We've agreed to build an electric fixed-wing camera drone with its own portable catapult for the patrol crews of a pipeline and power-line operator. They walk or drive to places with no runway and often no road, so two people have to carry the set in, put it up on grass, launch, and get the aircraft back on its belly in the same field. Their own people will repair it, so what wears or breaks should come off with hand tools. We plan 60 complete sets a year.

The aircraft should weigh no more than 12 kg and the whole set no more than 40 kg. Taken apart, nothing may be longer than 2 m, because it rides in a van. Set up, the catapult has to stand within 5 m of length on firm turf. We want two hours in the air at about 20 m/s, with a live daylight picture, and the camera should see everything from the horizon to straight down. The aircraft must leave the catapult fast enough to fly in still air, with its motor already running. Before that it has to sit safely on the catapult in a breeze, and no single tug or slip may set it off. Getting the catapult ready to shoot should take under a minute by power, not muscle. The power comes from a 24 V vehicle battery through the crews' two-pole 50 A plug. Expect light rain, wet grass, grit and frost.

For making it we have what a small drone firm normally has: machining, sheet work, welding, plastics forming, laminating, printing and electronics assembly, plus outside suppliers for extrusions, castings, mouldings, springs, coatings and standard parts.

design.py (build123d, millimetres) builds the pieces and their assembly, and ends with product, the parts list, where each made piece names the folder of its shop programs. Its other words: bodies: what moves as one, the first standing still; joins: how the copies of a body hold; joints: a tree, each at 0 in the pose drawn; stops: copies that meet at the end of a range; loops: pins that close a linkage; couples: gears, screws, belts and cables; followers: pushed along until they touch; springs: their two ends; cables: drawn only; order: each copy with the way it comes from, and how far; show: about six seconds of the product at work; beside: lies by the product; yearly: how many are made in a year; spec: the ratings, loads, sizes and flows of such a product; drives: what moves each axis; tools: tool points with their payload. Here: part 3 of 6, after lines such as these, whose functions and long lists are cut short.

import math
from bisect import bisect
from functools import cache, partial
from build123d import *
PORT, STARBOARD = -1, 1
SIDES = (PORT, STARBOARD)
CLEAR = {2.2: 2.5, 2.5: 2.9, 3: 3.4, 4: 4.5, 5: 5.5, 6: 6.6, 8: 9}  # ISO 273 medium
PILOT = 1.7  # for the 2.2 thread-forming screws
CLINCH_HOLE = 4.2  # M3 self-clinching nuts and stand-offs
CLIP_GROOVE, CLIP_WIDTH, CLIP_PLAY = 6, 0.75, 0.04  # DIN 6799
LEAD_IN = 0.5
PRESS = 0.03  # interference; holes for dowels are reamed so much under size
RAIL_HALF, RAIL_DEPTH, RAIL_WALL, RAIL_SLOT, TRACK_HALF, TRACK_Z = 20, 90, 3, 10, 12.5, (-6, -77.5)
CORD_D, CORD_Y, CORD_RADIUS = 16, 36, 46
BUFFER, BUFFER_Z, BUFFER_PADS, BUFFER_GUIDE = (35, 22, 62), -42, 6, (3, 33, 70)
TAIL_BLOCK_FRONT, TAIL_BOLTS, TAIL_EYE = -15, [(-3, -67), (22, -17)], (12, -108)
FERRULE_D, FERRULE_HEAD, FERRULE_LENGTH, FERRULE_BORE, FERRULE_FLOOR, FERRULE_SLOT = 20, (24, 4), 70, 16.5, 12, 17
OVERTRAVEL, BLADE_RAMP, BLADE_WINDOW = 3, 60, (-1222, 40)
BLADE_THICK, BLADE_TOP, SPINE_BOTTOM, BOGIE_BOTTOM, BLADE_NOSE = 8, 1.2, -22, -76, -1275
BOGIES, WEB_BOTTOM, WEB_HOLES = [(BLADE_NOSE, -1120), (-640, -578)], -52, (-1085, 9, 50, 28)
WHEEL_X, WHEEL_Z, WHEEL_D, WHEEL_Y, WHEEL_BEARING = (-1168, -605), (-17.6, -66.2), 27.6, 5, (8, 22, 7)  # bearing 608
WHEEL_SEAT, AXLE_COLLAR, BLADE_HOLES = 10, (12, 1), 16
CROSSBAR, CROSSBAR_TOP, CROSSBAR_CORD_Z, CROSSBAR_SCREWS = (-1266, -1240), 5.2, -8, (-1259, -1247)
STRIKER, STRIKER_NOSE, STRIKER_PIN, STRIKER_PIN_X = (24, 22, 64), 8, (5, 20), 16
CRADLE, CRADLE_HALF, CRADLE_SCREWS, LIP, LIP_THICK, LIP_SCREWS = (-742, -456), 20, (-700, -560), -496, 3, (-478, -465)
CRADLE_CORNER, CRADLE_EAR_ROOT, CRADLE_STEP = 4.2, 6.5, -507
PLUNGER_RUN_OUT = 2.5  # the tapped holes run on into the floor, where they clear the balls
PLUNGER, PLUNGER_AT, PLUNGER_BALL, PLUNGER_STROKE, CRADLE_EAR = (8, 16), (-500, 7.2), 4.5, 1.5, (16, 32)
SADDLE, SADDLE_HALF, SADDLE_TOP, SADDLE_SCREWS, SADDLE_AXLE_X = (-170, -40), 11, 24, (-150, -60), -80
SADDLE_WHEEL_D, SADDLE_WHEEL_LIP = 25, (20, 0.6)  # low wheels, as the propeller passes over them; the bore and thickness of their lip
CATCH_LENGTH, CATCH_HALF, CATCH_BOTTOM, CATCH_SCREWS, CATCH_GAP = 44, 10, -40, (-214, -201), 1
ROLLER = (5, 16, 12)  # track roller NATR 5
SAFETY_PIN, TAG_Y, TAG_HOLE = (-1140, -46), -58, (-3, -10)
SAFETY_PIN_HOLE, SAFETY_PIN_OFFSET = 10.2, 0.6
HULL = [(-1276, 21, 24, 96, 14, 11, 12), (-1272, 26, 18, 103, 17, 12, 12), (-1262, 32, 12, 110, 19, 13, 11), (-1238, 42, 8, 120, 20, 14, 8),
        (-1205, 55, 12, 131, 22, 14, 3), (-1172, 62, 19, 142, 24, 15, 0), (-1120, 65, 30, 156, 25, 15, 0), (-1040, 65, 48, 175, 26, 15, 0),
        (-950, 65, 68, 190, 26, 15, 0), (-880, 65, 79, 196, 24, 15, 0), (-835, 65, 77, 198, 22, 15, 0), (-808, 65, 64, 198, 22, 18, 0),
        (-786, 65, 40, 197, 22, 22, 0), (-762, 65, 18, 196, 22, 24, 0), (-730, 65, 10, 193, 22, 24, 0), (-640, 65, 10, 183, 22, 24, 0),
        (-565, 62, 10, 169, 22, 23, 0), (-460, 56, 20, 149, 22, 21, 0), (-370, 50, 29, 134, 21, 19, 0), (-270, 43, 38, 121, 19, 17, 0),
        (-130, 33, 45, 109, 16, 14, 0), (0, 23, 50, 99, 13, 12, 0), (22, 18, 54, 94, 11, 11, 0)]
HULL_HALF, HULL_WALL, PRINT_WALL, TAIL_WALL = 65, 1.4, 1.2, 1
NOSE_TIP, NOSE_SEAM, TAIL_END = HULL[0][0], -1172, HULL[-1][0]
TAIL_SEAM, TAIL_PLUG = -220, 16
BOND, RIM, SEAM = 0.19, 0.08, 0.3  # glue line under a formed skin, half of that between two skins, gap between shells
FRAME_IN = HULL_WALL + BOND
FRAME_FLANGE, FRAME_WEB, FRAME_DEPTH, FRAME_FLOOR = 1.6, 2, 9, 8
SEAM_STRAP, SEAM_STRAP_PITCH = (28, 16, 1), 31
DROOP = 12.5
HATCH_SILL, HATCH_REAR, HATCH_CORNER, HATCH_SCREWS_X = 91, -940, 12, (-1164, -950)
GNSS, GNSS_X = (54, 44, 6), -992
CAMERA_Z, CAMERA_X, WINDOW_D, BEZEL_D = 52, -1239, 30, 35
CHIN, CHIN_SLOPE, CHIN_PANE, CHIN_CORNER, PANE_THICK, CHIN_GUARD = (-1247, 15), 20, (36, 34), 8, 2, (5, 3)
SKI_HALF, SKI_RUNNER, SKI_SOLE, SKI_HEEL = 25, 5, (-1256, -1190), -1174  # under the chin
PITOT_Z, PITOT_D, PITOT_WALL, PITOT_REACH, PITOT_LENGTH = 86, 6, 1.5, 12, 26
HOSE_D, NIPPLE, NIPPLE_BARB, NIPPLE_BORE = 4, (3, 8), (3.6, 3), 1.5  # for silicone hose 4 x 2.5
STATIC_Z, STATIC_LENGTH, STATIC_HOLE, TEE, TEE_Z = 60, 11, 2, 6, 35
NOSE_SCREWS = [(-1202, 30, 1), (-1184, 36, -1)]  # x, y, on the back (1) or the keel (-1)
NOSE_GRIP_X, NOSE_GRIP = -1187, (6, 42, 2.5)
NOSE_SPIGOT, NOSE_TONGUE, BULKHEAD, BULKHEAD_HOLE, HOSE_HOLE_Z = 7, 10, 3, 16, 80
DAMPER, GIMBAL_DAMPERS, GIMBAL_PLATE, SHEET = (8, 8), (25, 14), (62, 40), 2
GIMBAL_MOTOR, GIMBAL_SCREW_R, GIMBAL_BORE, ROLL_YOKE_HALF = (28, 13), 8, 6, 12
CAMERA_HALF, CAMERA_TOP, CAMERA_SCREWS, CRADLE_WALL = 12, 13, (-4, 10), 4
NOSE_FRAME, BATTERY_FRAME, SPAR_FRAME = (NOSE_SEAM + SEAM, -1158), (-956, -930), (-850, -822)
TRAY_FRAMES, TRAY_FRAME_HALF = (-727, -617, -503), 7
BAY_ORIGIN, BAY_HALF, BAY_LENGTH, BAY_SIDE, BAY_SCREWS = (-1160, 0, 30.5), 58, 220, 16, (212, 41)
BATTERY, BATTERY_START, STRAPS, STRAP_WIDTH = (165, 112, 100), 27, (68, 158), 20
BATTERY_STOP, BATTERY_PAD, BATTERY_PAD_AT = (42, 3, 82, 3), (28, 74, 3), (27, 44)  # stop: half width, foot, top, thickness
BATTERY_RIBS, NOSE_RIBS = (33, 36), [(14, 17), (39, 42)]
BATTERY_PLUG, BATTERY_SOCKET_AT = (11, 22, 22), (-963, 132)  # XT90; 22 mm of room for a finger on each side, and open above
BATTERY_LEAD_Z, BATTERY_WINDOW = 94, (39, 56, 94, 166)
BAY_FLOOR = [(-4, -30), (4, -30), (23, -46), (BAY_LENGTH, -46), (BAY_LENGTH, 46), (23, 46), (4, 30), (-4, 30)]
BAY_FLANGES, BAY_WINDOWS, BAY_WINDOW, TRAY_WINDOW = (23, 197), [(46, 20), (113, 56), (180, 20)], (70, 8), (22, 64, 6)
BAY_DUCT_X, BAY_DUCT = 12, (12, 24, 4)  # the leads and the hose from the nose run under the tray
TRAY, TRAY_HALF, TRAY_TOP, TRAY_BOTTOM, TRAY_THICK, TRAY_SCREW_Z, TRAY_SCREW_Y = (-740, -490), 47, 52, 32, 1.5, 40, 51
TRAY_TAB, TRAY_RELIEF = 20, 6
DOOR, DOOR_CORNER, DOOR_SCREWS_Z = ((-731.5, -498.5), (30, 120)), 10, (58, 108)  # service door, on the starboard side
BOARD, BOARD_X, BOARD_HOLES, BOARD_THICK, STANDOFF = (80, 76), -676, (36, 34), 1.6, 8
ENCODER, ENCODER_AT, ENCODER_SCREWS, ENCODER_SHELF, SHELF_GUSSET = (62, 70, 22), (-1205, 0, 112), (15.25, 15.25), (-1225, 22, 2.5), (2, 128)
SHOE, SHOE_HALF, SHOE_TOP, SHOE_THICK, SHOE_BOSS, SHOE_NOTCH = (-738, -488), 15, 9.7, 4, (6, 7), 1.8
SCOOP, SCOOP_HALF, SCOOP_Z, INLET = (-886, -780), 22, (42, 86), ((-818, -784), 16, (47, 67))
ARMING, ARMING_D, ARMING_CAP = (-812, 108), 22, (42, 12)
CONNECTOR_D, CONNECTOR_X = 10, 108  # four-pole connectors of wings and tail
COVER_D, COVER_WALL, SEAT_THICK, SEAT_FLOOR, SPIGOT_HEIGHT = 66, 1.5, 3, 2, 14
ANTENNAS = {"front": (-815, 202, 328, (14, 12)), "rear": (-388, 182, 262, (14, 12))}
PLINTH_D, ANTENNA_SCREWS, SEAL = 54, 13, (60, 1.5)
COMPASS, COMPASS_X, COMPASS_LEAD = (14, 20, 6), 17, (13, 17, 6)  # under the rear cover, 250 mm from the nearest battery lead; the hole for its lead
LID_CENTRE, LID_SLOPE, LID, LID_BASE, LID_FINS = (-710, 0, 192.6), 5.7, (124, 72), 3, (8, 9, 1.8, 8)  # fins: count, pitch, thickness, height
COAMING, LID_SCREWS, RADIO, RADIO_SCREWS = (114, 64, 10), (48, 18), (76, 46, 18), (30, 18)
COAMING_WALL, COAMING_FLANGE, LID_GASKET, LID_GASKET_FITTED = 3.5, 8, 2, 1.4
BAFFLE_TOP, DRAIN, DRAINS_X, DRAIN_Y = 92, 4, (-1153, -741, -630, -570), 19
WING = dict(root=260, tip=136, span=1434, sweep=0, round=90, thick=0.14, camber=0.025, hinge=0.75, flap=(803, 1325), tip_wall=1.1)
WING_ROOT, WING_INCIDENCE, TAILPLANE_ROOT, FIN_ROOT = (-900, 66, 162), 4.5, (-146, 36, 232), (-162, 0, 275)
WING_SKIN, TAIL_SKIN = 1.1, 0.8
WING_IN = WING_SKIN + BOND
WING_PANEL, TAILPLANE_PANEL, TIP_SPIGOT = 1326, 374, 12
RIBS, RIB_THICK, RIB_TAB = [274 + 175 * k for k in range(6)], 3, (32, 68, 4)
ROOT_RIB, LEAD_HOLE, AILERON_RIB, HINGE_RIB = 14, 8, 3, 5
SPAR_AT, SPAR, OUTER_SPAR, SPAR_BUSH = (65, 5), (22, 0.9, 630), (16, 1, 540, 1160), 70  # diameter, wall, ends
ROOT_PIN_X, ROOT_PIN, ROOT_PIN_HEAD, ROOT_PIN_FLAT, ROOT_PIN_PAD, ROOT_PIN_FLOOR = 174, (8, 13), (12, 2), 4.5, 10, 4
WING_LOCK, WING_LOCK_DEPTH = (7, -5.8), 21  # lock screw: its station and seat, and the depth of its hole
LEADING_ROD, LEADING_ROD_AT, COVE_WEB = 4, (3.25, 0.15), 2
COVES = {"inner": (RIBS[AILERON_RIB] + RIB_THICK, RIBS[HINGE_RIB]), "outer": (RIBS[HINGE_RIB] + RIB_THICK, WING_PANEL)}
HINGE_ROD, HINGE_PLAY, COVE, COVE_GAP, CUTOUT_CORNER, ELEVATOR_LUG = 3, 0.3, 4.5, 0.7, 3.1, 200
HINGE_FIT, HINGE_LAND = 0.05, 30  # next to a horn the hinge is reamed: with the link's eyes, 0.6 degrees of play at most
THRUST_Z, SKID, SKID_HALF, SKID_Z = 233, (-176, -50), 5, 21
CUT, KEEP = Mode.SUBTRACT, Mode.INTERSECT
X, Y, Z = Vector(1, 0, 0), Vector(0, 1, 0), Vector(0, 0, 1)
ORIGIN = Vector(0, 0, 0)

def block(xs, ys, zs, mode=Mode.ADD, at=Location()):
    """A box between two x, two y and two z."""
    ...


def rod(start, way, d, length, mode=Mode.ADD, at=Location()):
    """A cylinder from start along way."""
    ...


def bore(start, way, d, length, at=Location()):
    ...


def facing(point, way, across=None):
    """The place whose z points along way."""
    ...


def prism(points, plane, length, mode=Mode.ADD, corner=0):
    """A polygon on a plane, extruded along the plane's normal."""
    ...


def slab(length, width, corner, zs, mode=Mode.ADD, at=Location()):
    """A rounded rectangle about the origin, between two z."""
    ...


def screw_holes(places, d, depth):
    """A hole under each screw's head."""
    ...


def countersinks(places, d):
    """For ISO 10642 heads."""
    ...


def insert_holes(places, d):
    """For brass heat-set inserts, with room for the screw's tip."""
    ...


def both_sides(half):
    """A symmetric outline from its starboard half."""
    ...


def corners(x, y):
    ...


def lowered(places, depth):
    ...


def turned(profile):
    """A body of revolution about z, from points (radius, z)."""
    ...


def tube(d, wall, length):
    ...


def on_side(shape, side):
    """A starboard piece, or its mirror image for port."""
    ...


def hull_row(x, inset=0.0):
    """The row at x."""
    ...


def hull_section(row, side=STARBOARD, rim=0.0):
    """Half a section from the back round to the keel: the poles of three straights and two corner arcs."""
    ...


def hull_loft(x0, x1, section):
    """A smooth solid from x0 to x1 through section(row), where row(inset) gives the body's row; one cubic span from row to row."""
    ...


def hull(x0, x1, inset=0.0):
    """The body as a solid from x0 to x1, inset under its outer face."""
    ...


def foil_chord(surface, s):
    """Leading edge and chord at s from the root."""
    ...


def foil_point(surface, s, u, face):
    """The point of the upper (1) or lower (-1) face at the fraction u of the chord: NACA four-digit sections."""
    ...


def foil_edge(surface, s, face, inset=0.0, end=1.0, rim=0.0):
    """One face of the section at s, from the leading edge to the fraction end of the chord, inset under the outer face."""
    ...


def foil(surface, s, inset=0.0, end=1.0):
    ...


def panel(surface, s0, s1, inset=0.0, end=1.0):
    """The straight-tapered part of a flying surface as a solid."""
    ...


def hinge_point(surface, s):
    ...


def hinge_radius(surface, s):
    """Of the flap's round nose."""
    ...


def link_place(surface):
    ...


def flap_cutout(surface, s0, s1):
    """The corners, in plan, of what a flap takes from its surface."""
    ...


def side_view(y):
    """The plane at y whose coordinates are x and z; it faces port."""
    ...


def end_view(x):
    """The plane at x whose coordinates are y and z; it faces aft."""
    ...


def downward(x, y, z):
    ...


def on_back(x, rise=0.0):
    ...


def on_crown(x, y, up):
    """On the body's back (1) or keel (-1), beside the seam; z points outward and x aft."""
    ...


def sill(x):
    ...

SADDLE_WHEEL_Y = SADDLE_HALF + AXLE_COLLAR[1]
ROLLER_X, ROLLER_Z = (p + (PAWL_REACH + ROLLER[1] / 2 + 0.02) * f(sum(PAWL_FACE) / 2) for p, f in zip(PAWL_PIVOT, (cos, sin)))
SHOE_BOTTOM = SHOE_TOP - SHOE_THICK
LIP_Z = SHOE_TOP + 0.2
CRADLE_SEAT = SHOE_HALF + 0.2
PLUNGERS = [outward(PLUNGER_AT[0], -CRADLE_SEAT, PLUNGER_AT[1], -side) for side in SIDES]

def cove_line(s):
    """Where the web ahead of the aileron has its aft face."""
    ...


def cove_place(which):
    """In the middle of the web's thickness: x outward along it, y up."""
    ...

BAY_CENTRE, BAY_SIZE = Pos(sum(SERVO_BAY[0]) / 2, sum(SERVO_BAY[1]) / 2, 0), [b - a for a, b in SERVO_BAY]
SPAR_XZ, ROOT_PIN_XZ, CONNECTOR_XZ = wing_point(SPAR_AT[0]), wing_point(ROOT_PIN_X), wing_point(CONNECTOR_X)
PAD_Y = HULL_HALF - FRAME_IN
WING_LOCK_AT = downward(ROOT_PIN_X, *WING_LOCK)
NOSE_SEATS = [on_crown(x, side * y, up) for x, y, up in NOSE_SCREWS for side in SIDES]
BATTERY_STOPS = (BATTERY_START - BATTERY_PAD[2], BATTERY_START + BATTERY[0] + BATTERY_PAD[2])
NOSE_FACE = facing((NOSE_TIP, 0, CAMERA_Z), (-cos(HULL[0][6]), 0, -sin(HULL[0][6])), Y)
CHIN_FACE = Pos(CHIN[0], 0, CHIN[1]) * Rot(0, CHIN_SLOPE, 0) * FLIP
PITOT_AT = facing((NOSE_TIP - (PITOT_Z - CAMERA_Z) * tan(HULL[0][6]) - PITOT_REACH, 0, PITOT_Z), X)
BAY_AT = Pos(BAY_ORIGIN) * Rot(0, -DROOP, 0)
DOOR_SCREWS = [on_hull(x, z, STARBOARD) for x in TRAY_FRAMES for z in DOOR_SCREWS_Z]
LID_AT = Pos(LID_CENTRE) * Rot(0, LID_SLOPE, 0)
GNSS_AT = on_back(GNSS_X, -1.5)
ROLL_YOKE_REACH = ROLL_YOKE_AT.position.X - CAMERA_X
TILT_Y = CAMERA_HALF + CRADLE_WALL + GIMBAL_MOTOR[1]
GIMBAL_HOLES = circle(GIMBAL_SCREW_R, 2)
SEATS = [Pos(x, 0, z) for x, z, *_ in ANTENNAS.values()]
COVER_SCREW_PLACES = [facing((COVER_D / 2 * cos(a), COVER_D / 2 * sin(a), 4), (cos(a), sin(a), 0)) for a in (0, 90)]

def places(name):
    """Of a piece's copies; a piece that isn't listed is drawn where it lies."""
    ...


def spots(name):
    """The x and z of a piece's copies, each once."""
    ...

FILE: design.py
def make_carriage_blade():
    """The ramp behind the crossbar lifts the aircraft's shoe over it."""
    (x0, x1), (x2, x3) = BOGIES
    ramp, tail = CROSSBAR[1] + 0.6, TAIL_BLOCK_FRONT - OVERTRAVEL
    first, count, pitch, d = WEB_HOLES
    with BuildPart() as blade:
        prism([(x0, CROSSBAR_TOP), (CROSSBAR[0], CROSSBAR_TOP), (CROSSBAR[0], BLADE_TOP), (ramp, BLADE_TOP), (ramp, CROSSBAR_TOP), (ramp + BLADE_RAMP, BLADE_TOP),
               (tail, BLADE_TOP), (tail, SPINE_BOTTOM), (x3 + 8, SPINE_BOTTOM), (x3, BOGIE_BOTTOM), (x2, BOGIE_BOTTOM), (x2 - 30, WEB_BOTTOM), (x1 + 30, WEB_BOTTOM),
               (x1, BOGIE_BOTTOM), (x0, BOGIE_BOTTOM)], Plane.XY, BLADE_THICK)
        for size, points in ((WHEEL_SEAT, spots("Wheel axle")), (STRIKER_PIN[0] - PRESS, spots("Striker pin")), (SAFETY_PIN_HOLE, [(SAFETY_PIN[0] + SAFETY_PIN_OFFSET, SAFETY_PIN[1])]),
                             (BLADE_WINDOW[1], [(BLADE_WINDOW[0], BUFFER_Z)]), (d, [(first + k * pitch, WEB_BOTTOM / 2) for k in range(count)])):
            screw_holes([Pos(*p, BLADE_THICK) for p in points], size, BLADE_THICK)
        for x, z in spots("Wheel axle"):
            add(Pos(x, z, 0) * Solid.make_cone(WHEEL_SEAT / 2 + LEAD_IN, WHEEL_SEAT / 2, LEAD_IN), mode=CUT)
        for x in CROSSBAR_SCREWS + CRADLE_SCREWS + LIP_SCREWS + SADDLE_SCREWS:
            bore((x, BLADE_TOP, BLADE_THICK / 2), -Y, 4, BLADE_HOLES)
        for x in CATCH_SCREWS:
            bore((x, BLADE_TOP, BLADE_THICK / 2), -Y, CLEAR[4], BLADE_TOP - SPINE_BOTTOM)
    return blade.part


def make_wheel_axle(shoulder=WHEEL_Y):
    """Slides in from starboard, up to its collar; to port, the wheel's clip holds it through the bearing and a washer."""
    seat, r, groove = WHEEL_SEAT / 2 - 0.01, WHEEL_BEARING[0] / 2, shoulder + WHEEL_BEARING[2] + 0.05
    end, (collar, thick) = groove + CLIP_WIDTH + 1.5, AXLE_COLLAR
    journal = [(r, shoulder), (r, groove), (CLIP_GROOVE / 2, groove), (CLIP_GROOVE / 2, groove + CLIP_WIDTH), (r, groove + CLIP_WIDTH), (r, end - LEAD_IN), (r - LEAD_IN, end), (0, end)]
    port = thick + 0.1 - shoulder  # the seat ends just inside its hole, so that the washer bears on the carriage
    return turned([(r, port), (seat - 0.3, port), (seat, port + 0.3), (seat, shoulder - thick), (collar / 2, shoulder - thick), (collar / 2, shoulder), *journal, *[(x, -z) for x, z in reversed(journal[1:])]])


make_saddle_axle = partial(make_wheel_axle, SADDLE_WHEEL_Y)


def make_axle_washer():
    return ring(WHEEL_BEARING[0] + 0.2, AXLE_COLLAR[0], (0, AXLE_COLLAR[1]))


def tyre(d, back=0):
    """The section of a wheel, from its inner face over the tread to its bearing's seat."""
    r, seat, width = d / 2, WHEEL_BEARING[1] / 2 - 0.04, WHEEL_BEARING[2]
    return [(r - LEAD_IN, back), (r, back + LEAD_IN), (r, width - LEAD_IN), (r - LEAD_IN, width), (seat + 0.3, width), (seat, width - 0.3), (seat, 0)]


def make_wheel():
    return turned(tyre(WHEEL_D))


def make_saddle_wheel():
    """Its lip lies between the bearing's outer ring and the saddle, so that it can't walk off."""
    eye, thick = SADDLE_WHEEL_LIP
    return turned([*tyre(SADDLE_WHEEL_D, -thick), (eye / 2, 0), (eye / 2, -thick)])


def make_crossbar(slotted=True):
    ear = CROSSBAR_TOP - CROSSBAR_CORD_Z
    with BuildPart() as bar:
        with BuildSketch(end_view(CROSSBAR[0])) as section:
            with BuildLine():
                eye = CenterArc((CORD_Y, CROSSBAR_CORD_Z), ear, 90, -270 - math.degrees(math.asin((BLADE_TOP - CROSSBAR_CORD_Z) / ear)))
                Line((0, CROSSBAR_TOP), eye @ 0)
                Line((0, BLADE_TOP), eye @ 1)
                mirror(about=Plane.YZ)
            make_face()
            fillet([v for v in section.vertices() if abs(v.Y - BLADE_TOP) < 1e-3 and abs(v.X) > 1], 4.1)
            with Locations(*[(side * CORD_Y, CROSSBAR_CORD_Z) for side in SIDES]):
                Circle(FERRULE_D / 2, mode=CUT)
            if slotted:
                with Locations(*[(side * (CORD_Y + FERRULE_D / 2), CROSSBAR_CORD_Z) for side in SIDES]):
                    Rectangle(FERRULE_D, FERRULE_SLOT, mode=CUT)
        extrude(amount=CROSSBAR[1] - CROSSBAR[0])
        screw_holes(places("Crossbar screw"), CLEAR[4], CROSSBAR_TOP)
        countersinks(places("Crossbar screw"), 4)
    return bar.part


def make_striker():
    length, width, height = STRIKER
    with BuildPart() as striker:
        block((0, length), (-width / 2, width / 2), (-height / 2, height / 2))
        block((STRIKER_NOSE, length), (-BLADE_THICK / 2 - 0.05, BLADE_THICK / 2 + 0.05), (-height, height), CUT)
        bore((STRIKER_PIN_X, -width, 0), Y, STRIKER_PIN[0], 2 * width)
    return striker.part


def make_cradle():
    """The aircraft's shoe lies between its guides and bears against its heel; the ears hold the plungers."""
    with BuildPart() as cradle:
        with BuildSketch(Plane.XY.offset(BLADE_TOP)) as plan:
            with Locations((sum(CRADLE) / 2, 0)):
                Rectangle(CRADLE[1] - CRADLE[0], 2 * CRADLE_HALF)
            with Locations((PLUNGER_AT[0], 0)):
                Rectangle(CRADLE_EAR[0], 2 * CRADLE_EAR[1])
            fillet(plan.vertices().group_by(Axis.X)[0] + plan.vertices().group_by(Axis.X)[-1], 3)
            fillet([v for v in plan.vertices() if abs(v.X - PLUNGER_AT[0]) < CRADLE_EAR[0] and abs(v.Y) < CRADLE_EAR[1] - 1], CRADLE_EAR_ROOT)
        extrude(amount=LIP_Z + LIP_THICK - BLADE_TOP)
        block((CRADLE[0], CRADLE_STEP), (-CRADLE_EAR[1], CRADLE_EAR[1]), (LIP_Z, LIP_Z + LIP_THICK), CUT)
        block(CRADLE, (-CRADLE_SEAT, CRADLE_SEAT), (LIP_Z, LIP_Z + LIP_THICK), CUT)
        slab(2 * (SHOE[1] - CRADLE[0]), 2 * CRADLE_SEAT, CRADLE_CORNER, (SHOE_BOTTOM, LIP_Z), CUT, Pos(CRADLE[0], 0, 0))
        screw_holes(places("Cradle screw") + places("Lip screw"), CLEAR[4], LIP_Z + LIP_THICK)
        countersinks(places("Cradle screw"), 4)
        for at in PLUNGERS:
            bore((0, 0, PLUNGER_RUN_OUT), -Z, PLUNGER[0], CRADLE_EAR[1], at)
    return cradle.part


def make_lip():
    """Holds the shoe's heel down until the aircraft slides off."""
    with BuildPart() as lip:
        slab(CRADLE[1] - LIP, 2 * SHOE_HALF, 3, (0, LIP_THICK), at=Pos((CRADLE[1] + LIP) / 2, 0, 0))
        screw_holes([Pos(x, 0, LIP_THICK) for x in LIP_SCREWS], CLEAR[4], LIP_THICK)
    return lip.part

def make_saddle():
    """Its two wheels run on the rail's top, and carry the 400 N with which the skid bears down at launch."""
    with BuildPart() as saddle:
        slab(SADDLE[1] - SADDLE[0], 2 * SADDLE_HALF, 6, (BLADE_TOP, SADDLE_TOP), at=Pos(sum(SADDLE) / 2, 0, 0))
        block(SADDLE, (-SKID_HALF - 0.5, SKID_HALF + 0.5), (SKID_Z, SADDLE_TOP), CUT)
        screw_holes(places("Saddle screw"), CLEAR[4], SADDLE_TOP)
        for at in places("Saddle screw"):
            bore(ORIGIN, Z, 8, SADDLE_TOP, at)
        bore((0, 0, -SADDLE_HALF), Z, WHEEL_SEAT, 2 * SADDLE_HALF, places("Saddle axle")[0])
    return saddle.part


def make_catch():
    """Forked for the roller; under load its top bears against the rail's lips."""
    front, top = ROLLER_X - ROLLER[1] / 2, -RAIL_WALL - CATCH_GAP
    with BuildPart() as catch:
        block((front, front + CATCH_LENGTH), (-CATCH_HALF, CATCH_HALF), (CATCH_BOTTOM, top))
        block((front, front + CATCH_LENGTH), (-BLADE_THICK / 2 - 0.1, BLADE_THICK / 2 + 0.1), (SPINE_BOTTOM, 0), CUT)
        block((front, front + ROLLER[1] + 1), (-ROLLER[2] / 2 - 0.05, ROLLER[2] / 2 + 0.05), (CATCH_BOTTOM, 0), CUT)
        bore((ROLLER_X, -CATCH_HALF, ROLLER_Z), Y, ROLLER[0] - PRESS, 2 * CATCH_HALF)
        screw_holes(places("Catch screw"), 4, BLADE_TOP - CATCH_BOTTOM)
    return catch.part


# ---------------------------------------------------------------- body

def hatch_cutter(gap):
    """What the battery hatch takes from the body, larger by gap."""
    front, rear = NOSE_SEAM - 20, HATCH_REAR + gap
    face = Face(Wire.make_polygon([(front, -80, sill(front) - gap), (rear, -80, sill(rear) - gap), (rear, -80, 230), (front, -80, 230)]))
    return Solid.extrude(face.fillet_2d(HATCH_CORNER + gap, [face.vertices().sort_by_distance((rear, -80, sill(rear)))[0]]), Y * 160)


def door_cutter(gap):
    """What the service door takes from the starboard side, larger by gap."""
    (x0, x1), (z0, z1) = DOOR
    with BuildPart() as cutter:
        prism([(x0 - gap, z0 - gap), (x1 + gap, z0 - gap), (x1 + gap, z1 + gap), (x0 - gap, z1 + gap)], side_view(80), 81, corner=DOOR_CORNER + gap)
    return cutter.part


def rim_notches():
    """Where frames and ducts pass through the seam of the skins: x from and to, half width, z from and to."""
    necks = [((x - a - 0.5, x + a + 0.5), b + 0.5, (hull_row(x)[3] - 12, hull_row(x)[3] + 12)) for x, _, _, (a, b) in ANTENNAS.values()]
    bosses = [((x - SHOE_BOSS[0] - 0.5, x + SHOE_BOSS[0] + 0.5), SHOE_BOSS[1] + 0.5, (hull_row(x)[2] - 8, hull_row(x)[2] + 9)) for x in TRAY_FRAMES]
    lid = ((LID_CENTRE[0] - COAMING[0] / 2 - 1.5, LID_CENTRE[0] + COAMING[0] / 2 + 1), COAMING[1] / 2 + 0.5, (LID_CENTRE[2] - 20, LID_CENTRE[2] + 14))
    return [*necks, *bosses, lid, INLET]


def side_holes(side):
    """Diameter, x and z of the holes in a body skin's side."""
    holes = [(SPAR[0] + 1, *SPAR_XZ), (ROOT_PIN[0] + 1, *ROOT_PIN_XZ), (CONNECTOR_D + 1, *CONNECTOR_XZ), (PITOT_D + 1, ANTENNAS["rear"][0], STATIC_Z)]
    return holes + ([(ARMING_D + 1, *ARMING), *((7.5, x, TRAY_SCREW_Z) for x in TRAY_FRAMES)] if side == PORT else [])


def drains(side):
    return [on_crown(x, side * DRAIN_Y, -1) for x in DRAINS_X]


def half_shell(x0, x1, side, wall):
    def section(row):
        outer, inner = (hull_section(row(inset), side, RIM) for inset in (0, wall))
        return [*outer, *inner, [outer[0][0], inner[0][0]], [outer[-1][-1], inner[-1][-1]]]
    return hull_loft(x0, x1, section)


def make_body_skin(side):
    with BuildPart() as skin:
        add(half_shell(NOSE_SEAM + SEAM, TAIL_SEAM - SEAM, side, HULL_WALL))
        add(hatch_cutter(SEAM), mode=CUT)
        if side == STARBOARD:
            add(door_cutter(SEAM), mode=CUT)
        for xs, half, zs in rim_notches():
            block(xs, (-half, half), zs, CUT)
        for d, x, z in side_holes(side):
            bore((x, side * 45, z), Y * side, d, 30)
        screw_holes(drains(side), DRAIN, 2 * HULL_WALL)
    return skin.part


def make_service_door():
    """Board, autopilot, motor controller and current sensor are changed through it"""
    with BuildPart() as door:
        add(half_shell(DOOR[0][0] - 10, DOOR[0][1] + 10, STARBOARD, FRAME_IN - 0.04))
        add(door_cutter(0), mode=KEEP)
        screw_holes(DOOR_SCREWS, CLEAR[3], 2)
    return door.part


def make_hatch():
    front = NOSE_SEAM + SEAM
    with BuildPart() as room:
        add(hull(front - 1, HATCH_REAR + 2, HULL_WALL))
        slab(GNSS[0] + 4, GNSS[1] + 4, 8, (-1.5, 8), CUT, GNSS_AT)
    with BuildPart() as hatch:
        add(hull(front, HATCH_REAR + 1))
        add(room.part, mode=CUT)
        add(hatch_cutter(0), mode=KEEP)
        for side in SIDES:  # lips that locate it in the opening
            x0, x1 = HULL[6][0] + 10, BATTERY_FRAME[0] - 8
            at = Pos(x0, 0, sill(x0)) * Rot(0, -DROOP, 0)
            block((0, x1 - x0), (side * (PAD_Y - 1.6), side * (PAD_Y - 0.2)), (-4, 5), at=at)
            block((0, x1 - x0), (side * (PAD_Y - 1), side * (PAD_Y + 0.8)), (1, 5), at=at)
        slab(GNSS[0] + 0.4, GNSS[1] + 0.4, 6.2, (0, 8), CUT, GNSS_AT)
        bore((0, 0, -4), Z, 7, 5, GNSS_AT)
        screw_holes(places("Hatch screw"), CLEAR[3], 2)
    return hatch.part


def make_nose():
    """It slides on to the nose frame's spigot, and is drawn off by the groove in its back."""
    grip, (length, width, depth) = on_back(NOSE_GRIP_X), NOSE_GRIP
    with BuildPart() as room:
        add(hull(NOSE_TIP + 3.5, NOSE_SEAM + 1, HULL_WALL))
        block((-40, 40), (-60, 60), (-PANE_THICK - PRINT_WALL, 20), CUT, CHIN_FACE)
        rod((0, 0, PITOT_REACH), Z, PITOT_D + 4, 12, CUT, PITOT_AT)
        slab(length + 2 * HULL_WALL, width + 2 * HULL_WALL, 4, (-depth - HULL_WALL, 2), CUT, grip)
    with BuildPart() as nose:
        add(hull(NOSE_TIP, NOSE_SEAM))
        block((-40, 40), (-60, 60), (0, 20), CUT, CHIN_FACE)
        add(room.part, mode=CUT)
        slab(length, width, 2.6, (-depth, 2), CUT, grip)
        bore(Z, -Z, BEZEL_D - 2, 6, NOSE_FACE)
        slab(CHIN_PANE[0] + 0.3, CHIN_PANE[1] + 0.3, CHIN_CORNER + 0.15, (-PANE_THICK, 1), CUT, CHIN_FACE)
        slab(CHIN_PANE[0] - 5, CHIN_PANE[1] - 5, CHIN_CORNER - 2.5, (-5, 0), CUT, CHIN_FACE)
        bore(ORIGIN, Z, PITOT_D + 0.2, 30, PITOT_AT)
        screw_holes(NOSE_SEATS, CLEAR[3], 2)
    return nose.part


def make_bezel():
    spigot, pane = BEZEL_D / 2 - 1.1, WINDOW_D / 2 + 0.1
    return turned([(pane - 2, 1), (BEZEL_D / 2, 1), (BEZEL_D / 2, 0), (spigot, 0), (spigot, -3.5), (pane, -3.5), (pane, 0), (pane - 2, 0)])


def make_window():
    return tube(WINDOW_D, 0, PANE_THICK)


def make_chin_window():
    with BuildPart() as pane:
        slab(*CHIN_PANE, CHIN_CORNER, (0, PANE_THICK))
    return pane.part


def make_chin_guard():
    """A ski, level with the shoe: a runner on each side of the pane, and behind it a sole that carries a belly landing up into the nose frame."""
    (width, thick), (toe, sole), inner = CHIN_GUARD, SKI_SOLE, SKI_HALF - SKI_RUNNER
    tip, brow, root = (tuple((CHIN_FACE * Pos(x, 0, z)).position)[::2] for x, z in ((-CHIN_PANE[0] / 2 - width, thick), (-CHIN_PANE[0] / 2 - width, 0), (CHIN_PANE[0] / 2, 0)))
    heel = hull_row(SKI_HEEL)[2]
    with BuildPart() as nose:
        add(hull(NOSE_TIP, NOSE_SEAM, -RIM))
        block((-40, 40), (-60, 60), (0, 20), CUT, CHIN_FACE)
    with BuildPart() as guard:
        prism([brow, tip, (toe, SHOE_BOTTOM), (sole, SHOE_BOTTOM), (SKI_HEEL, heel - 2), (SKI_HEEL, heel + 4), (root[0], root[1] + 4), root], side_view(SKI_HALF), 2 * SKI_HALF)
        add(nose.part, mode=CUT)
        slab(*CHIN_PANE, CHIN_CORNER, (0, 20), CUT, CHIN_FACE)
        prism([(-40, thick), (-CHIN_PANE[0] / 2, thick), (CHIN_PANE[0] / 2, 1), (40, 1), (40, 20), (-40, 20)], Plane(CHIN_FACE * side_view(inner).location), 2 * inner, CUT)
    return guard.part


def nipple(start):
    """The profile of a barbed hose nipple, from its shoulder to its bore."""
    r, end, (barb, cone) = NIPPLE[0] / 2, start + NIPPLE[1], NIPPLE_BARB
    return [(r, start), (r, end - cone), (barb / 2, end - cone), (r - 0.2, end), (NIPPLE_BORE / 2, end)]


def make_pitot_tube():
    r, inner, floor = PITOT_D / 2, PITOT_D / 2 - PITOT_WALL, PITOT_LENGTH - 2
    return turned([(NIPPLE_BORE / 2, floor), (inner, floor), (inner, 0), (r, 0), (r, PITOT_LENGTH), *nipple(PITOT_LENGTH)])


def make_static_port():
    """Flush with the flank; one on each side, so that a side slip cancels."""
    floor = STATIC_LENGTH - 2
    return turned([(NIPPLE_BORE / 2, floor), (STATIC_HOLE / 2, floor), (STATIC_HOLE / 2, 0), (PITOT_D / 2, 0), (PITOT_D / 2, STATIC_LENGTH), *nipple(STATIC_LENGTH)])


def make_scoop():
    """Leads cooling air into the belly."""
    with BuildPart() as scoop:
        prism([(SCOOP[0], SCOOP_Z[1]), (SCOOP[0], SCOOP_Z[0] + 4), (SCOOP[1], SCOOP_Z[0] - 2), (SCOOP[1], SCOOP_Z[1])], side_view(SCOOP_HALF), 2 * SCOOP_HALF)
        fillet(scoop.edges().filter_by(lambda e: e.length > 60 and e.center().Z < SCOOP_Z[0] + 5), 7)
        prism([(-SCOOP_HALF + 3, SCOOP_Z[0] + 6), (SCOOP_HALF - 3, SCOOP_Z[0] + 6), (SCOOP_HALF - 3, 100), (-SCOOP_HALF + 3, 100)], end_view(SCOOP[0]), SCOOP[1] - SCOOP[0], CUT, 5)
        add(hull(SCOOP[0] - 5, SCOOP[1] + 5, -0.12), mode=CUT)
    return scoop.part


def frame_room(xs, web):
    """What is hollow in a frame: all but its flange along the skin and its web, which starts at web."""
    with BuildPart() as room:
        add(hull(xs[0] - 0.2, xs[1] + 0.2, FRAME_IN + FRAME_FLANGE))
        block((web, web + FRAME_WEB), (-80, 80), (0, 220), CUT)
        add(hull(web - 0.5, web + FRAME_WEB + 0.5, FRAME_IN + FRAME_DEPTH))
    return room.part


def make_seam_strap():
    """Solvent-welded across the skins' seam; on the first skin, the straps are the ledge that the second lies on."""
    length, width, thick = SEAM_STRAP
    with BuildPart() as strap:
        slab(length, width, 2, (0, thick))
    return strap.part


def hatch_lugs(inserts):
    for at in inserts:
        block((-6, 6), (-6, 6), (-8.5, 3), CUT, at)


def make_nose_frame():
    """A spigot and four tongues carry the nose, and a shelf the encoder; behind, a ribbed plate stops the battery in a landing."""
    wall, front, (half, low, high, thick) = NOSE_FRAME[0] + BULKHEAD, NOSE_SCREWS[0][0] - NOSE_TONGUE, BATTERY_STOP
    foot, top = ((BAY_AT * Pos(BATTERY_STOPS[0] - thick / 2, 0, z)).position for z in (low + 3, high - 1))
    with BuildPart() as ahead:
        add(hull(front - 1, NOSE_FRAME[0], FRAME_IN + FRAME_FLANGE))
        block((front - 20, NOSE_SEAM - NOSE_SPIGOT), (-80, 80), (0, 220))
        for at in places("Nose insert"):
            block((-6, 45), (-NOSE_TONGUE / 2, NOSE_TONGUE / 2), (-8.5, 6), CUT, at)
    with BuildPart() as room:
        add(hull(wall, NOSE_FRAME[1] + 1, FRAME_IN + FRAME_FLANGE))
        hatch_lugs(places("Hatch insert")[:2])
        block((-20, 3), (-38, 38), (-12, 4), CUT, BAY_AT)
        for at in places("Gimbal insert"):
            rod(ORIGIN, -Z, 9, 8.5, CUT, at)
    with BuildPart() as frame:
        add(hull(front, NOSE_FRAME[1], FRAME_IN))
        add(ahead.part, mode=CUT)
        add(room.part, mode=CUT)
        block((BATTERY_STOPS[0] - thick, BATTERY_STOPS[0]), (-half, half), (low, high), at=BAY_AT)
        for side in SIDES:
            for ys in NOSE_RIBS:
                prism([(wall - 1, foot.Z), (foot.X, foot.Z), (top.X, top.Z), (wall - 1, top.Z)], side_view(max(side * y for y in ys)), ys[1] - ys[0])
        (end, shelf, deck), (gusset, rise), floor = ENCODER_SHELF, SHELF_GUSSET, ENCODER_AT[2]
        block((end, wall - 1), (-shelf, shelf), (floor, floor + deck))
        for y in (shelf, gusset - shelf):
            prism([(end, floor + deck), (wall - 1, floor + deck), (wall - 1, rise)], side_view(y), gusset)
        screw_holes(places("Encoder screw"), CLEAR[3], deck)
        block((-4.1, 10), (-30.2, 30.2), (0, TRAY_THICK + 0.2), CUT, BAY_AT)
        insert_holes(places("Gimbal insert") + places("Nose insert") + places("Hatch insert")[:2], 3)
        for z in (CAMERA_Z, HOSE_HOLE_Z):
            bore((NOSE_SEAM, 0, z), X, BULKHEAD_HOLE, 6)
    return frame.part


def make_battery_frame():
    """Its plate and the two ribs behind it take the battery's 580 N at launch, at 0.14 MPa on the pads."""
    wall, (half, low, high, thick), socket = BATTERY_FRAME[1] - FRAME_WEB, BATTERY_STOP, places("Battery socket")[0]
    stop, duct = BATTERY_STOPS[1], hull_row(wall)[2] + 4
    with BuildPart() as room:
        add(hull(BATTERY_FRAME[0] - 1, wall, FRAME_IN + FRAME_FLANGE))
        hatch_lugs(places("Hatch insert")[2:])
        for side in SIDES:
            block((BAY_SCREWS[0] - 6, 240), (side * (BAY_SCREWS[1] - 7), side * (BAY_SCREWS[1] + 7)), (-12, 0), CUT, BAY_AT)
            block((BATTERY_FRAME[0] + 1, wall), [side * y for y in BATTERY_RIBS], (0, 220), CUT)
    with BuildPart() as frame:
        add(hull(*BATTERY_FRAME, FRAME_IN))
        add(room.part, mode=CUT)
        block((stop, stop + thick), (-half, half), (low, high), at=BAY_AT)
        for side in SIDES:
            block((stop + thick, BAY_LENGTH + 12), [side * y for y in BATTERY_RIBS], (low, high), at=BAY_AT)
        block((BATTERY_START, BAY_LENGTH + 0.5), (-BATTERY_RIBS[1] - 1, BATTERY_RIBS[1] + 1), (-0.2, low), CUT, BAY_AT)
        block((-BATTERY_PLUG[0] / 2 - 2, BATTERY_PLUG[0] / 2 + 2), (-BATTERY_RIBS[1], BATTERY_RIBS[1]), (-18, -8), at=socket)
        slab(BATTERY_PLUG[0] + 0.2, BATTERY_PLUG[1] + 0.2, 2.1, (-BATTERY_PLUG[2], 0), CUT, socket)
        for floor in (duct, BATTERY_LEAD_Z):
            prism(both_sides([(12, floor), (12, floor + 9)]), end_view(wall), FRAME_WEB, CUT, 3)
        for side in SIDES:
            inner, outer, foot, top = BATTERY_WINDOW
            prism([(side * y, z) for y, z in ((inner, foot), (outer, foot), (outer, top - 6), (inner, top))], end_view(wall), FRAME_WEB, CUT, 4)
        insert_holes(places("Hatch insert")[2:], 3)
        screw_holes(places("Bay insert"), 4, 6)
    return frame.part


def antenna_seat(at):
    """The seat and spigot of an antenna cover, added to the frame in hand."""
    spigot, groove = COVER_D / 2 - COVER_WALL - 0.2, COVER_D / 2 - COVER_WALL - 0.8 * SEAL[1]
    add(at * turned([(0, -SEAT_THICK), (COVER_D / 2, -SEAT_THICK), (COVER_D / 2, 0), (spigot, 0), (spigot, 8.9), (groove, 8.9), (groove, 11.1), (spigot, 11.1),
                     (spigot, SPIGOT_HEIGHT - 1), (spigot - 1, SPIGOT_HEIGHT), (spigot - 3, SPIGOT_HEIGHT), (spigot - 3, SEAT_FLOOR), (0, SEAT_FLOOR)]))
    slab(12, 2 * ANTENNA_SCREWS + 7, 3, (-2, SPIGOT_HEIGHT), at=at)
    for screw in COVER_SCREW_PLACES:
        block((-4, 4), (-4, 4), (-8, -COVER_WALL - 1), at=at * screw)
    screw_holes([at * screw for screw in COVER_SCREW_PLACES], PILOT, 7.5)
    screw_holes([at * Pos(0, side * ANTENNA_SCREWS, SPIGOT_HEIGHT) for side in SIDES], PILOT, 7)
    bore((0, 0, SPIGOT_HEIGHT), -Z, 8, 70, at)


def make_spar_frame():
    x, seat, _, (a, b) = ANTENNAS["front"]
    with BuildPart() as room:
        add(frame_room(SPAR_FRAME, SPAR_XZ[0] - FRAME_WEB / 2))
        for side in SIDES:
            rod((SPAR_XZ[0], side * 44, SPAR_XZ[1]), Y * side, SPAR[0] + 6, 30, CUT)
    with BuildPart() as saddle:  # spreads a knock on the antenna into the skins
        add(hull(SPAR_FRAME[0], x + 2 * a, FRAME_IN))
        add(hull(SPAR_FRAME[0] - 1, x + 2 * a + 1, FRAME_IN + SEAT_THICK), mode=CUT)
        block((SPAR_FRAME[1], x + 2 * a), (-2 * b, 2 * b), (WING_ROOT[2], seat), KEEP)
    with BuildPart() as frame:
        add(hull(*SPAR_FRAME, FRAME_IN))
        add(room.part, mode=CUT)
        add(saddle.part)
        for side in SIDES:
            prism([(SPAR_FRAME[1] - 4, 142), (CONNECTOR_XZ[0] + 12, 142), (CONNECTOR_XZ[0] + 12, 172), (SPAR_FRAME[1] - 4, 172)], side_view(side * (PAD_Y - 1.55) + 1.5), 3)
            rod((CONNECTOR_XZ[0], side * (PAD_Y - 1), CONNECTOR_XZ[1]), Y * -side, CONNECTOR_D + 5, 9)
        rod((ARMING[0], -PAD_Y + 0.05, ARMING[1]), Y, ARMING_D + 8, 10)
        block((x - a, x + a), (-b, b), (seat - 11, seat - 1))
        antenna_seat(SEATS[0])
        bore((SPAR_XZ[0], -80, SPAR_XZ[1]), Y, SPAR[0] + 0.2, 160)
        screw_holes(places("Wing socket"), CONNECTOR_D + 0.2, 14)
        screw_holes(places("Arming socket"), ARMING_D + 0.2, 14)
    return frame.part


def coaming_flange():
    """Lies under the skins all round the lid's opening."""
    length, width = (size + 2 * COAMING_FLANGE for size in COAMING[:2])
    x0, x1 = (LID_CENTRE[0] + side * (length / 2 + 5) for side in SIDES)
    with BuildPart() as flange:
        add(hull(x0, x1, FRAME_IN))
        add(hull(x0 - 1, x1 + 1, FRAME_IN + FRAME_FLANGE), mode=CUT)
        slab(length, width, COAMING_FLANGE, (-2 * COAMING[2], 0), KEEP, LID_AT)
    return flange.part


def make_lid_gasket():
    length, width, _ = COAMING
    with BuildPart() as gasket:
        slab(length, width, 4, (0, LID_GASKET))
        slab(length - 2 * COAMING_WALL, width - 2 * COAMING_WALL, 2, (0, LID_GASKET), CUT)
    return gasket.part


def make_tray_frame(k):
    x = TRAY_FRAMES[k]
    xs = (x - TRAY_FRAME_HALF, x + TRAY_FRAME_HALF)
    screws, inserts = (places(name)[2 * k:2 * k + 2] for name in ("Tray screw", "Door insert"))
    with BuildPart() as room:
        add(frame_room(xs, x - FRAME_WEB / 2))
        block((x - FRAME_FLOOR / 2, x + FRAME_FLOOR / 2), (-80, 80), (0, TRAY_SCREW_Z), CUT)
        for at in inserts:
            block((-6, 6), (-6, 6), (-FRAME_DEPTH - 0.4, 3), CUT, at)
        for side in SIDES:
            block((x - 6, x + 6), (side * TRAY_HALF, side * 80), (TRAY_SCREW_Z - 7, TRAY_SCREW_Z + 7), CUT)
            if k == 0:
                block(xs, (side * (PAD_Y - ROOT_PIN_PAD), side * 80), (ROOT_PIN_XZ[1] - 8, ROOT_PIN_XZ[1] + 8), CUT)
    with BuildPart() as frame:
        add(hull(*xs, FRAME_IN))
        add(room.part, mode=CUT)
        block((x - SHOE_BOSS[0], x + SHOE_BOSS[0]), (-SHOE_BOSS[1], SHOE_BOSS[1]), (SHOE_TOP, TRAY_BOTTOM))
        block((x - 10, x + 10), (-TRAY_HALF, TRAY_HALF), (TRAY_BOTTOM - 0.5, TRAY_TOP + 24), CUT)
        if k == 0:
            length, width, depth = COAMING
            add(coaming_flange())
            slab(length, width, 4, (-depth, -LID_GASKET_FITTED), at=LID_AT)
            slab(length - 2 * COAMING_WALL, width - 2 * COAMING_WALL, 2, (-depth - 6, 1), CUT, LID_AT)
            for at, (aft, _) in zip(places("Lid insert"), corners(*LID_SCREWS)):
                slab(9, 9, 2, (-9, 0), at=at)
                block((0, math.copysign(length / 2 - 1, aft) - aft), (-4.5, 4.5), (-9, -LID_GASKET_FITTED - 1), at=at)
            block((x - FRAME_WEB / 2, x + FRAME_WEB / 2), (FRAME_DEPTH - HULL_HALF, HULL_HALF - FRAME_DEPTH), (TRAY_TOP + 0.5, BAFFLE_TOP))
            insert_holes(places("Lid insert"), 3)
            for at in places("Root pin"):
                bore(ORIGIN, Z, ROOT_PIN[0] + 0.1, ROOT_PIN_PAD + 1, at)
                block((-5, 5), (-ROOT_PIN_FLAT - 2.8, -ROOT_PIN_FLAT - 0.1), (-ROOT_PIN_HEAD[1], 1), at=at)
        screw_holes(screws, CLEAR[3], 5)
        for at in screws:
            bore(ORIGIN, Z, 6.5, 20, at)
        insert_holes(places("Shoe insert")[k:k + 1], 4)
        insert_holes(inserts, 3)
    return frame.part


def make_rear_frame():
    x, seat, _, (a, b) = ANTENNAS["rear"]
    xs, back = (x - TRAY_FRAME_HALF, x + TRAY_FRAME_HALF), on_back(x, 0.9)
    with BuildPart() as plinth:
        add(Pos(x, 0, 0) * turned([(0, 120), (PLINTH_D / 2, 120), (PLINTH_D / 2, seat - 12), (COVER_D / 2 - 1, seat - SEAT_THICK), (COVER_D / 2 - 1, seat - 2), (0, seat - 2)]))
        block((-50, 50), (-50, 50), (-40, 0), CUT, back)
    with BuildPart() as hollow:
        rod((x, 0, 120), Z, PLINTH_D - 2 * PRINT_WALL, seat - SEAT_THICK - 120)
        block((-50, 50), (-50, 50), (-40, 2), CUT, back)
    with BuildPart() as room:
        add(frame_room(xs, x - FRAME_WEB / 2))
        for at in places("Static port"):
            rod(ORIGIN, Z, PITOT_D + 4, STATIC_LENGTH, CUT, at)
    with BuildPart() as frame:
        add(hull(*xs, FRAME_IN))
        add(room.part, mode=CUT)
        for at in places("Static port"):
            bore(ORIGIN, Z, PITOT_D + 0.2, STATIC_LENGTH + 1, at)
        prism([(x + i * a, hull_row(x + i * a)[3] + z) for i, z in ((-1, -7), (1, -7), (1, 2.5), (-1, 2.5))], side_view(b), 2 * b)
        add(plinth.part)
        add(hollow.part, mode=CUT)
        antenna_seat(SEATS[1])
        bore((x, 0, 110), Z, 8, 40)
        bore((*COMPASS_LEAD[:2], SEAT_FLOOR), -Z, COMPASS_LEAD[2], SEAT_FLOOR + SEAT_THICK + 1, SEATS[1])
    return frame.part


def make_antenna_cover(which):
    _, seat, top, _ = ANTENNAS[which]
    with BuildPart() as cover:
        rod(ORIGIN, Z, COVER_D, top - seat)
        fillet(cover.edges().sort_by(Axis.Z)[-1], 6)
        offset(amount=-COVER_WALL, openings=cover.faces().sort_by(Axis.Z)[0])
        chamfer(cover.edges().group_by(Axis.Z)[0].sort_by(SortBy.RADIUS)[0], LEAD_IN)
        screw_holes(COVER_SCREW_PLACES, CLEAR[2.2], 3)
    return cover.part


def heat_sink_outline():
    count, pitch, thick, height = LID_FINS
    fins = [(y + i * thick / 2, LID_BASE + z) for y in ((k - (count - 1) / 2) * pitch for k in range(count)) for i, z in ((-1, 0), (-1, height), (1, height), (1, 0))]
    return [(LID[1] / 2, LID_BASE), (LID[1] / 2, 0), (-LID[1] / 2, 0), (-LID[1] / 2, LID_BASE), *fins]


def make_heat_sink():
    with BuildPart() as sink:
        prism(heat_sink_outline(), end_view(-LID[0] / 2), LID[0])
        screw_holes([Pos(*p, LID_BASE) for p in corners(*LID_SCREWS) + corners(*RADIO_SCREWS)], CLEAR[3], LID_BASE)
    return sink.part


def channel(xs, half, depth, at=Location()):
    """A folded tray whose web lies on z = 0 and whose flanges rise to depth."""
    t = TRAY_THICK
    with BuildPart() as tray:
        with BuildSketch(end_view(xs[0])) as section:
            Polygon((-half, depth), (-half, 0), (half, 0), (half, depth), (half - t, depth), (half - t, t), (t - half, t), (t - half, depth), align=None)
            fillet(section.vertices().group_by(Axis.Y)[1], t)
            fillet(section.vertices().group_by(Axis.Y)[0], 2 * t)
        extrude(amount=xs[1] - xs[0])
    return at * tray.part


def make_battery_tray():
    with BuildPart() as tray:
        add(channel(BAY_FLANGES, BAY_HALF, BAY_SIDE))
        prism(BAY_FLOOR, Plane.XY, TRAY_THICK)
        for x, length in BAY_WINDOWS:
            slab(length, *BAY_WINDOW, (0, TRAY_THICK), CUT, Pos(x, 0, 0))
        slab(*BAY_DUCT, (0, TRAY_THICK), CUT, Pos(BAY_DUCT_X, 0, 0))
        screw_holes([Pos(BAY_SCREWS[0], side * BAY_SCREWS[1], TRAY_THICK) for side in SIDES], CLEAR[3], TRAY_THICK)
    return tray.part


def make_battery_pad():
    with BuildPart() as pad:
        slab(*BATTERY_PAD[:2], 3, (0, BATTERY_PAD[2]))
    return pad.part


def tray_gaps():
    """Between the tabs of the starboard flange; the units under the tray slide out through them."""
    return [(a + TRAY_TAB / 2, b - TRAY_TAB / 2) for a, b in zip(TRAY_FRAMES, TRAY_FRAMES[1:])]


def make_avionics_tray():
    with BuildPart() as tray:
        add(channel(TRAY, TRAY_HALF, TRAY_TOP - TRAY_BOTTOM, downward(0, 0, TRAY_TOP)))
        for xs in tray_gaps():
            block(xs, (TRAY_HALF - TRAY_RELIEF, TRAY_HALF), (TRAY_BOTTOM, TRAY_TOP), CUT)
        screw_holes(lowered(places("Tray screw"), TRAY_SCREW_Y - TRAY_HALF), CLINCH_HOLE, TRAY_THICK)
        screw_holes(places("Damper")[4:] + lowered(places("Stand-off"), -TRAY_THICK), CLINCH_HOLE, TRAY_THICK)
        screw_holes(places("Unit screw"), CLEAR[3], TRAY_THICK)
        slab(*TRAY_WINDOW, (TRAY_BOTTOM, TRAY_TOP), CUT, Pos(TRAY_FRAMES[1], 0, 0))
    return tray.part


def make_power_board():
    with BuildPart() as board:
        block((-BOARD[0] / 2, BOARD[0] / 2), (-BOARD[1] / 2, BOARD[1] / 2), (0, BOARD_THICK))
        screw_holes([Pos(*p, BOARD_THICK) for p in corners(*BOARD_HOLES)], 3.2, BOARD_THICK)
    return board.part


def make_shoe():
    """Takes the launch thrust, and the wear of belly landings."""
    with BuildPart() as shoe:
        slab(SHOE[1] - SHOE[0], 2 * SHOE_HALF, 5, (0, SHOE_THICK), at=Pos(sum(SHOE) / 2, 0, 0))
        for side in SIDES:
            prism([(PLUNGER_AT[0] + i * SHOE_NOTCH, side * (SHOE_HALF - (i == 0) * SHOE_NOTCH)) for i in (-1, 0, 1)][::side], Plane.XY, SHOE_THICK, CUT)
        screws = [downward(x, 0, 0) for x in TRAY_FRAMES]
        screw_holes(screws, CLEAR[4], SHOE_THICK)
        countersinks(screws, 4)
    return shoe.part


# ---------------------------------------------------------------- camera gimbal

def gimbal_motor_holes(at):
    screw_holes([at * Pos(*p) for p in GIMBAL_HOLES], CLEAR[2.5], 2 * CRADLE_WALL)
    screw_holes([at], GIMBAL_BORE + 1, 2 * CRADLE_WALL)


def make_gimbal_plate():
    with BuildPart() as plate:
        slab(*GIMBAL_PLATE, 6, (0, SHEET))
        screw_holes([Pos(*p, SHEET) for p in corners(*GIMBAL_DAMPERS)], CLEAR[3], SHEET)
        gimbal_motor_holes(Pos(0, 0, SHEET))
    return plate.part


def make_roll_yoke():
    half, far = ROLL_YOKE_HALF, ROLL_YOKE_REACH + ROLL_YOKE_HALF
    with BuildPart() as yoke:
        with BuildSketch(Plane.XZ) as plan:
            Polygon((-half, 0), (TILT_Y + SHEET, 0), (TILT_Y + SHEET, far), (TILT_Y, far), (TILT_Y, SHEET), (-half, SHEET), align=None)
            fillet(plan.vertices().sort_by_distance((TILT_Y, SHEET, 0))[0], SHEET)
            fillet(plan.vertices().sort_by_distance((TILT_Y + SHEET, 0, 0))[0], 2 * SHEET)
        extrude(amount=half, both=True)
        fillet(yoke.edges().filter_by(Axis.X).group_by(Axis.Z)[-1], half - 2)
        fillet(yoke.edges().filter_by(Axis.Z).group_by(Axis.X)[0], half - 2)
        gimbal_motor_holes(Pos(0, 0, SHEET))
        gimbal_motor_holes(facing((TILT_Y + SHEET, 0, ROLL_YOKE_REACH), X, Z))
    return yoke.part


def make_camera_cradle():
    wall = facing((0, CAMERA_HALF, 0), -Y, X)
    with BuildPart() as cradle:
        rod((0, CAMERA_HALF, 0), Y, GIMBAL_MOTOR[0] - 2, CRADLE_WALL)
        block((CAMERA_SCREWS[0] - 5, CAMERA_SCREWS[1] + 4), (CAMERA_HALF, CAMERA_HALF + CRADLE_WALL), (0, CAMERA_TOP + SHEET))
        block((CAMERA_SCREWS[0] - 5, CAMERA_SCREWS[1] + 4), (-5, CAMERA_HALF), (CAMERA_TOP, CAMERA_TOP + SHEET))
        gimbal_motor_holes(wall)
        screw_holes([wall * Pos(*p) for p in GIMBAL_HOLES], 5.6, CRADLE_WALL - 1.8)
        screw_holes([Pos(x, 0, CAMERA_TOP + SHEET) for x in CAMERA_SCREWS], CLEAR[2.5], SHEET)
    return cradle.part


# ---------------------------------------------------------------- wings

def wing_cutout():
    return flap_cutout(WING, WING["flap"][0] - 1, WING_PANEL + 12)

def lower_skin_openings():
    """What each is for, its length, width and corner radius, and its place."""
    tabs = [("rib tab", (RIB_TAB[1] - RIB_TAB[0] + 5, RIB_THICK + 1.5, 2.1), Pos(sum(RIB_TAB[:2]) / 2, s + RIB_THICK / 2, 0)) for s in RIBS]
    return [*tabs, ("servo bay", (BAY_SIZE[0] + 1, BAY_SIZE[1] + 1, 4.5), link_place(WING) * BAY_CENTRE), ("lock screw", (8, 8, 3.5), Pos(ROOT_PIN_X, WING_LOCK[0], 0))]


def make_wing_skin(face, side):
    def section(s):
        outer, inner = (foil_edge(WING, s, face, inset, rim=RIM) for inset in (0, WING_SKIN))
        return Wire([outer, Edge.make_line(outer @ 1, inner @ 1), inner, Edge.make_line(inner @ 0, outer @ 0)])
    with BuildPart() as skin:
        add(Solid.make_loft([section(0), section(WING_PANEL)], ruled=True))
        prism(wing_cutout(), Plane.XY.offset(-30), 60, CUT, CUTOUT_CORNER)
        for _, size, at in lower_skin_openings() if face < 0 else []:
            slab(*size, (-30, 0), CUT, at)
    return on_side(skin.part, side)


def make_rib(k):
    """Its tab locates it in the lower skin, and takes the wear when a wing touches the ground."""
    s = RIBS[k] + RIB_THICK
    hinge, chord = hinge_point(WING, s - RIB_THICK / 2), foil_chord(WING, s)[1]
    end = 0.88 if k <= AILERON_RIB else (hinge.X - hinge_radius(WING, s) - (1.5 if k == HINGE_RIB else COVE_GAP + COVE_WEB + 0.3)) / chord
    section = side_view(s).to_local_coords(Face(foil(WING, s, WING_IN, end)))
    tab = foil_point(WING, s, RIB_TAB[1] / chord, -1).Z - RIB_TAB[2]
    with BuildPart() as rib:
        with BuildSketch():
            add(section)
            Rectangle(2 * LEADING_ROD_AT[0] + LEADING_ROD, 40, mode=CUT)
            Polygon((RIB_TAB[0], 0), (RIB_TAB[0], tab + 3), (RIB_TAB[0] + 8, tab), (RIB_TAB[1] - 3, tab), (RIB_TAB[1], tab + 2), (RIB_TAB[1], 0), align=None)
            if k == HINGE_RIB:
                with Locations((hinge.X - 6, hinge.Z)):
                    SlotCenterToCenter(12, 9)
            if k in (AILERON_RIB, HINGE_RIB):
                with Locations((hinge.X, hinge.Z)):
                    Circle((HINGE_ROD + (HINGE_FIT if k == AILERON_RIB else 0.4)) / 2, mode=CUT)
            with Locations(SPAR_AT):
                Circle((SPAR if s < SPAR[2] else OUTER_SPAR)[0] / 2 + 0.1, mode=CUT)
            with Locations((28, 3)):
                SlotOverall(24, 8, mode=CUT)
            if k <= AILERON_RIB:
                with Locations((CONNECTOR_X - 8, SPAR_AT[1])):
                    SlotOverall(28, LEAD_HOLE, mode=CUT)
        extrude(amount=RIB_THICK)
    return rib.part


def make_root_rib(side):
    """Pushed home, it stops on the end of the body's root pin; a screw from below then goes right through the pin, into the rib's far side."""
    with BuildPart() as room:
        add(panel(WING, FRAME_WEB, ROOT_RIB + 1, WING_IN + PRINT_WALL, 0.84))
        for x, d in ((SPAR_AT[0], SPAR[0] + 6), (CONNECTOR_X, CONNECTOR_D + 5), (ROOT_PIN_X, ROOT_PIN[0] + 6)):
            rod((x, 0, SPAR_AT[1]), Y, d, ROOT_RIB + 2, CUT)
            block((x - 1, x + 1), (0, ROOT_RIB + 2), (-20, 30), CUT)
        block((ROOT_PIN_X - 5, ROOT_PIN_X + 5), (0, ROOT_RIB + 2), (-20, 30), CUT)
    with BuildPart() as rib:
        add(panel(WING, 0, ROOT_RIB, WING_IN, 0.92))
        add(room.part, mode=CUT)
        rod((ROOT_PIN_X, ROOT_PIN[1], SPAR_AT[1]), Y, ROOT_PIN[0] + 5, ROOT_PIN_FLOOR)
        for x, d, depth in ((SPAR_AT[0], SPAR[0], ROOT_RIB), (CONNECTOR_X, CONNECTOR_D, ROOT_RIB), (ROOT_PIN_X, *ROOT_PIN)):
            bore((x, 0, SPAR_AT[1]), Y, d + 0.2, depth)
        bore(ORIGIN, Z, 7, 5, WING_LOCK_AT)
        screw_holes([WING_LOCK_AT], 4, SPAR_AT[1] - WING_LOCK[1])
        screw_holes([WING_LOCK_AT], CLEAR[3], WING_LOCK_DEPTH)
    return on_side(rib.part, side)


def root_pin_station(s):
    """How far from the pin's head the wing's station s lies."""
    return WING_ROOT[1] + s - PAD_Y + ROOT_PIN_PAD


def make_root_pin(finished=True):
    """Bonded in from inside the body, with its head's flat on a ledge, which sets the cross hole upright; it gives the wing its incidence and its stop."""
    r, end, (head, thick) = ROOT_PIN[0] / 2, root_pin_station(ROOT_PIN[1]), ROOT_PIN_HEAD
    with BuildPart() as pin:
        add(turned([(0, -thick), (head / 2, -thick), (head / 2, 0), (r, 0), (r, end - LEAD_IN), (r - LEAD_IN, end), (0, end)]))
        if finished:
            block((-head, head), (-head, -ROOT_PIN_FLAT), (-thick, 0), CUT)
            bore((0, -head, root_pin_station(WING_LOCK[0])), Y, CLEAR[3], 2 * head)
    return pin.part


def make_cove_web(which):
    """The closing spar of the wing's box ahead of the aileron, solvent-welded to both skins."""
    plane, (inner, outer) = Plane(cove_place(which)), COVES[which]

    def corner(s, face):
        edge = foil_point(WING, s, cove_line(s).X / foil_chord(WING, s)[1], face) - Z * face * (WING_SKIN + RIM)
        return tuple(plane.to_local_coords(edge))[:2]
    with BuildPart() as web:
        prism([corner(inner + 0.3, -1), corner(outer - 0.3, -1), corner(outer - 0.3, 1), corner(inner + 0.3, 1)], Plane.XY.offset(-COVE_WEB / 2), COVE_WEB)
    return web.part
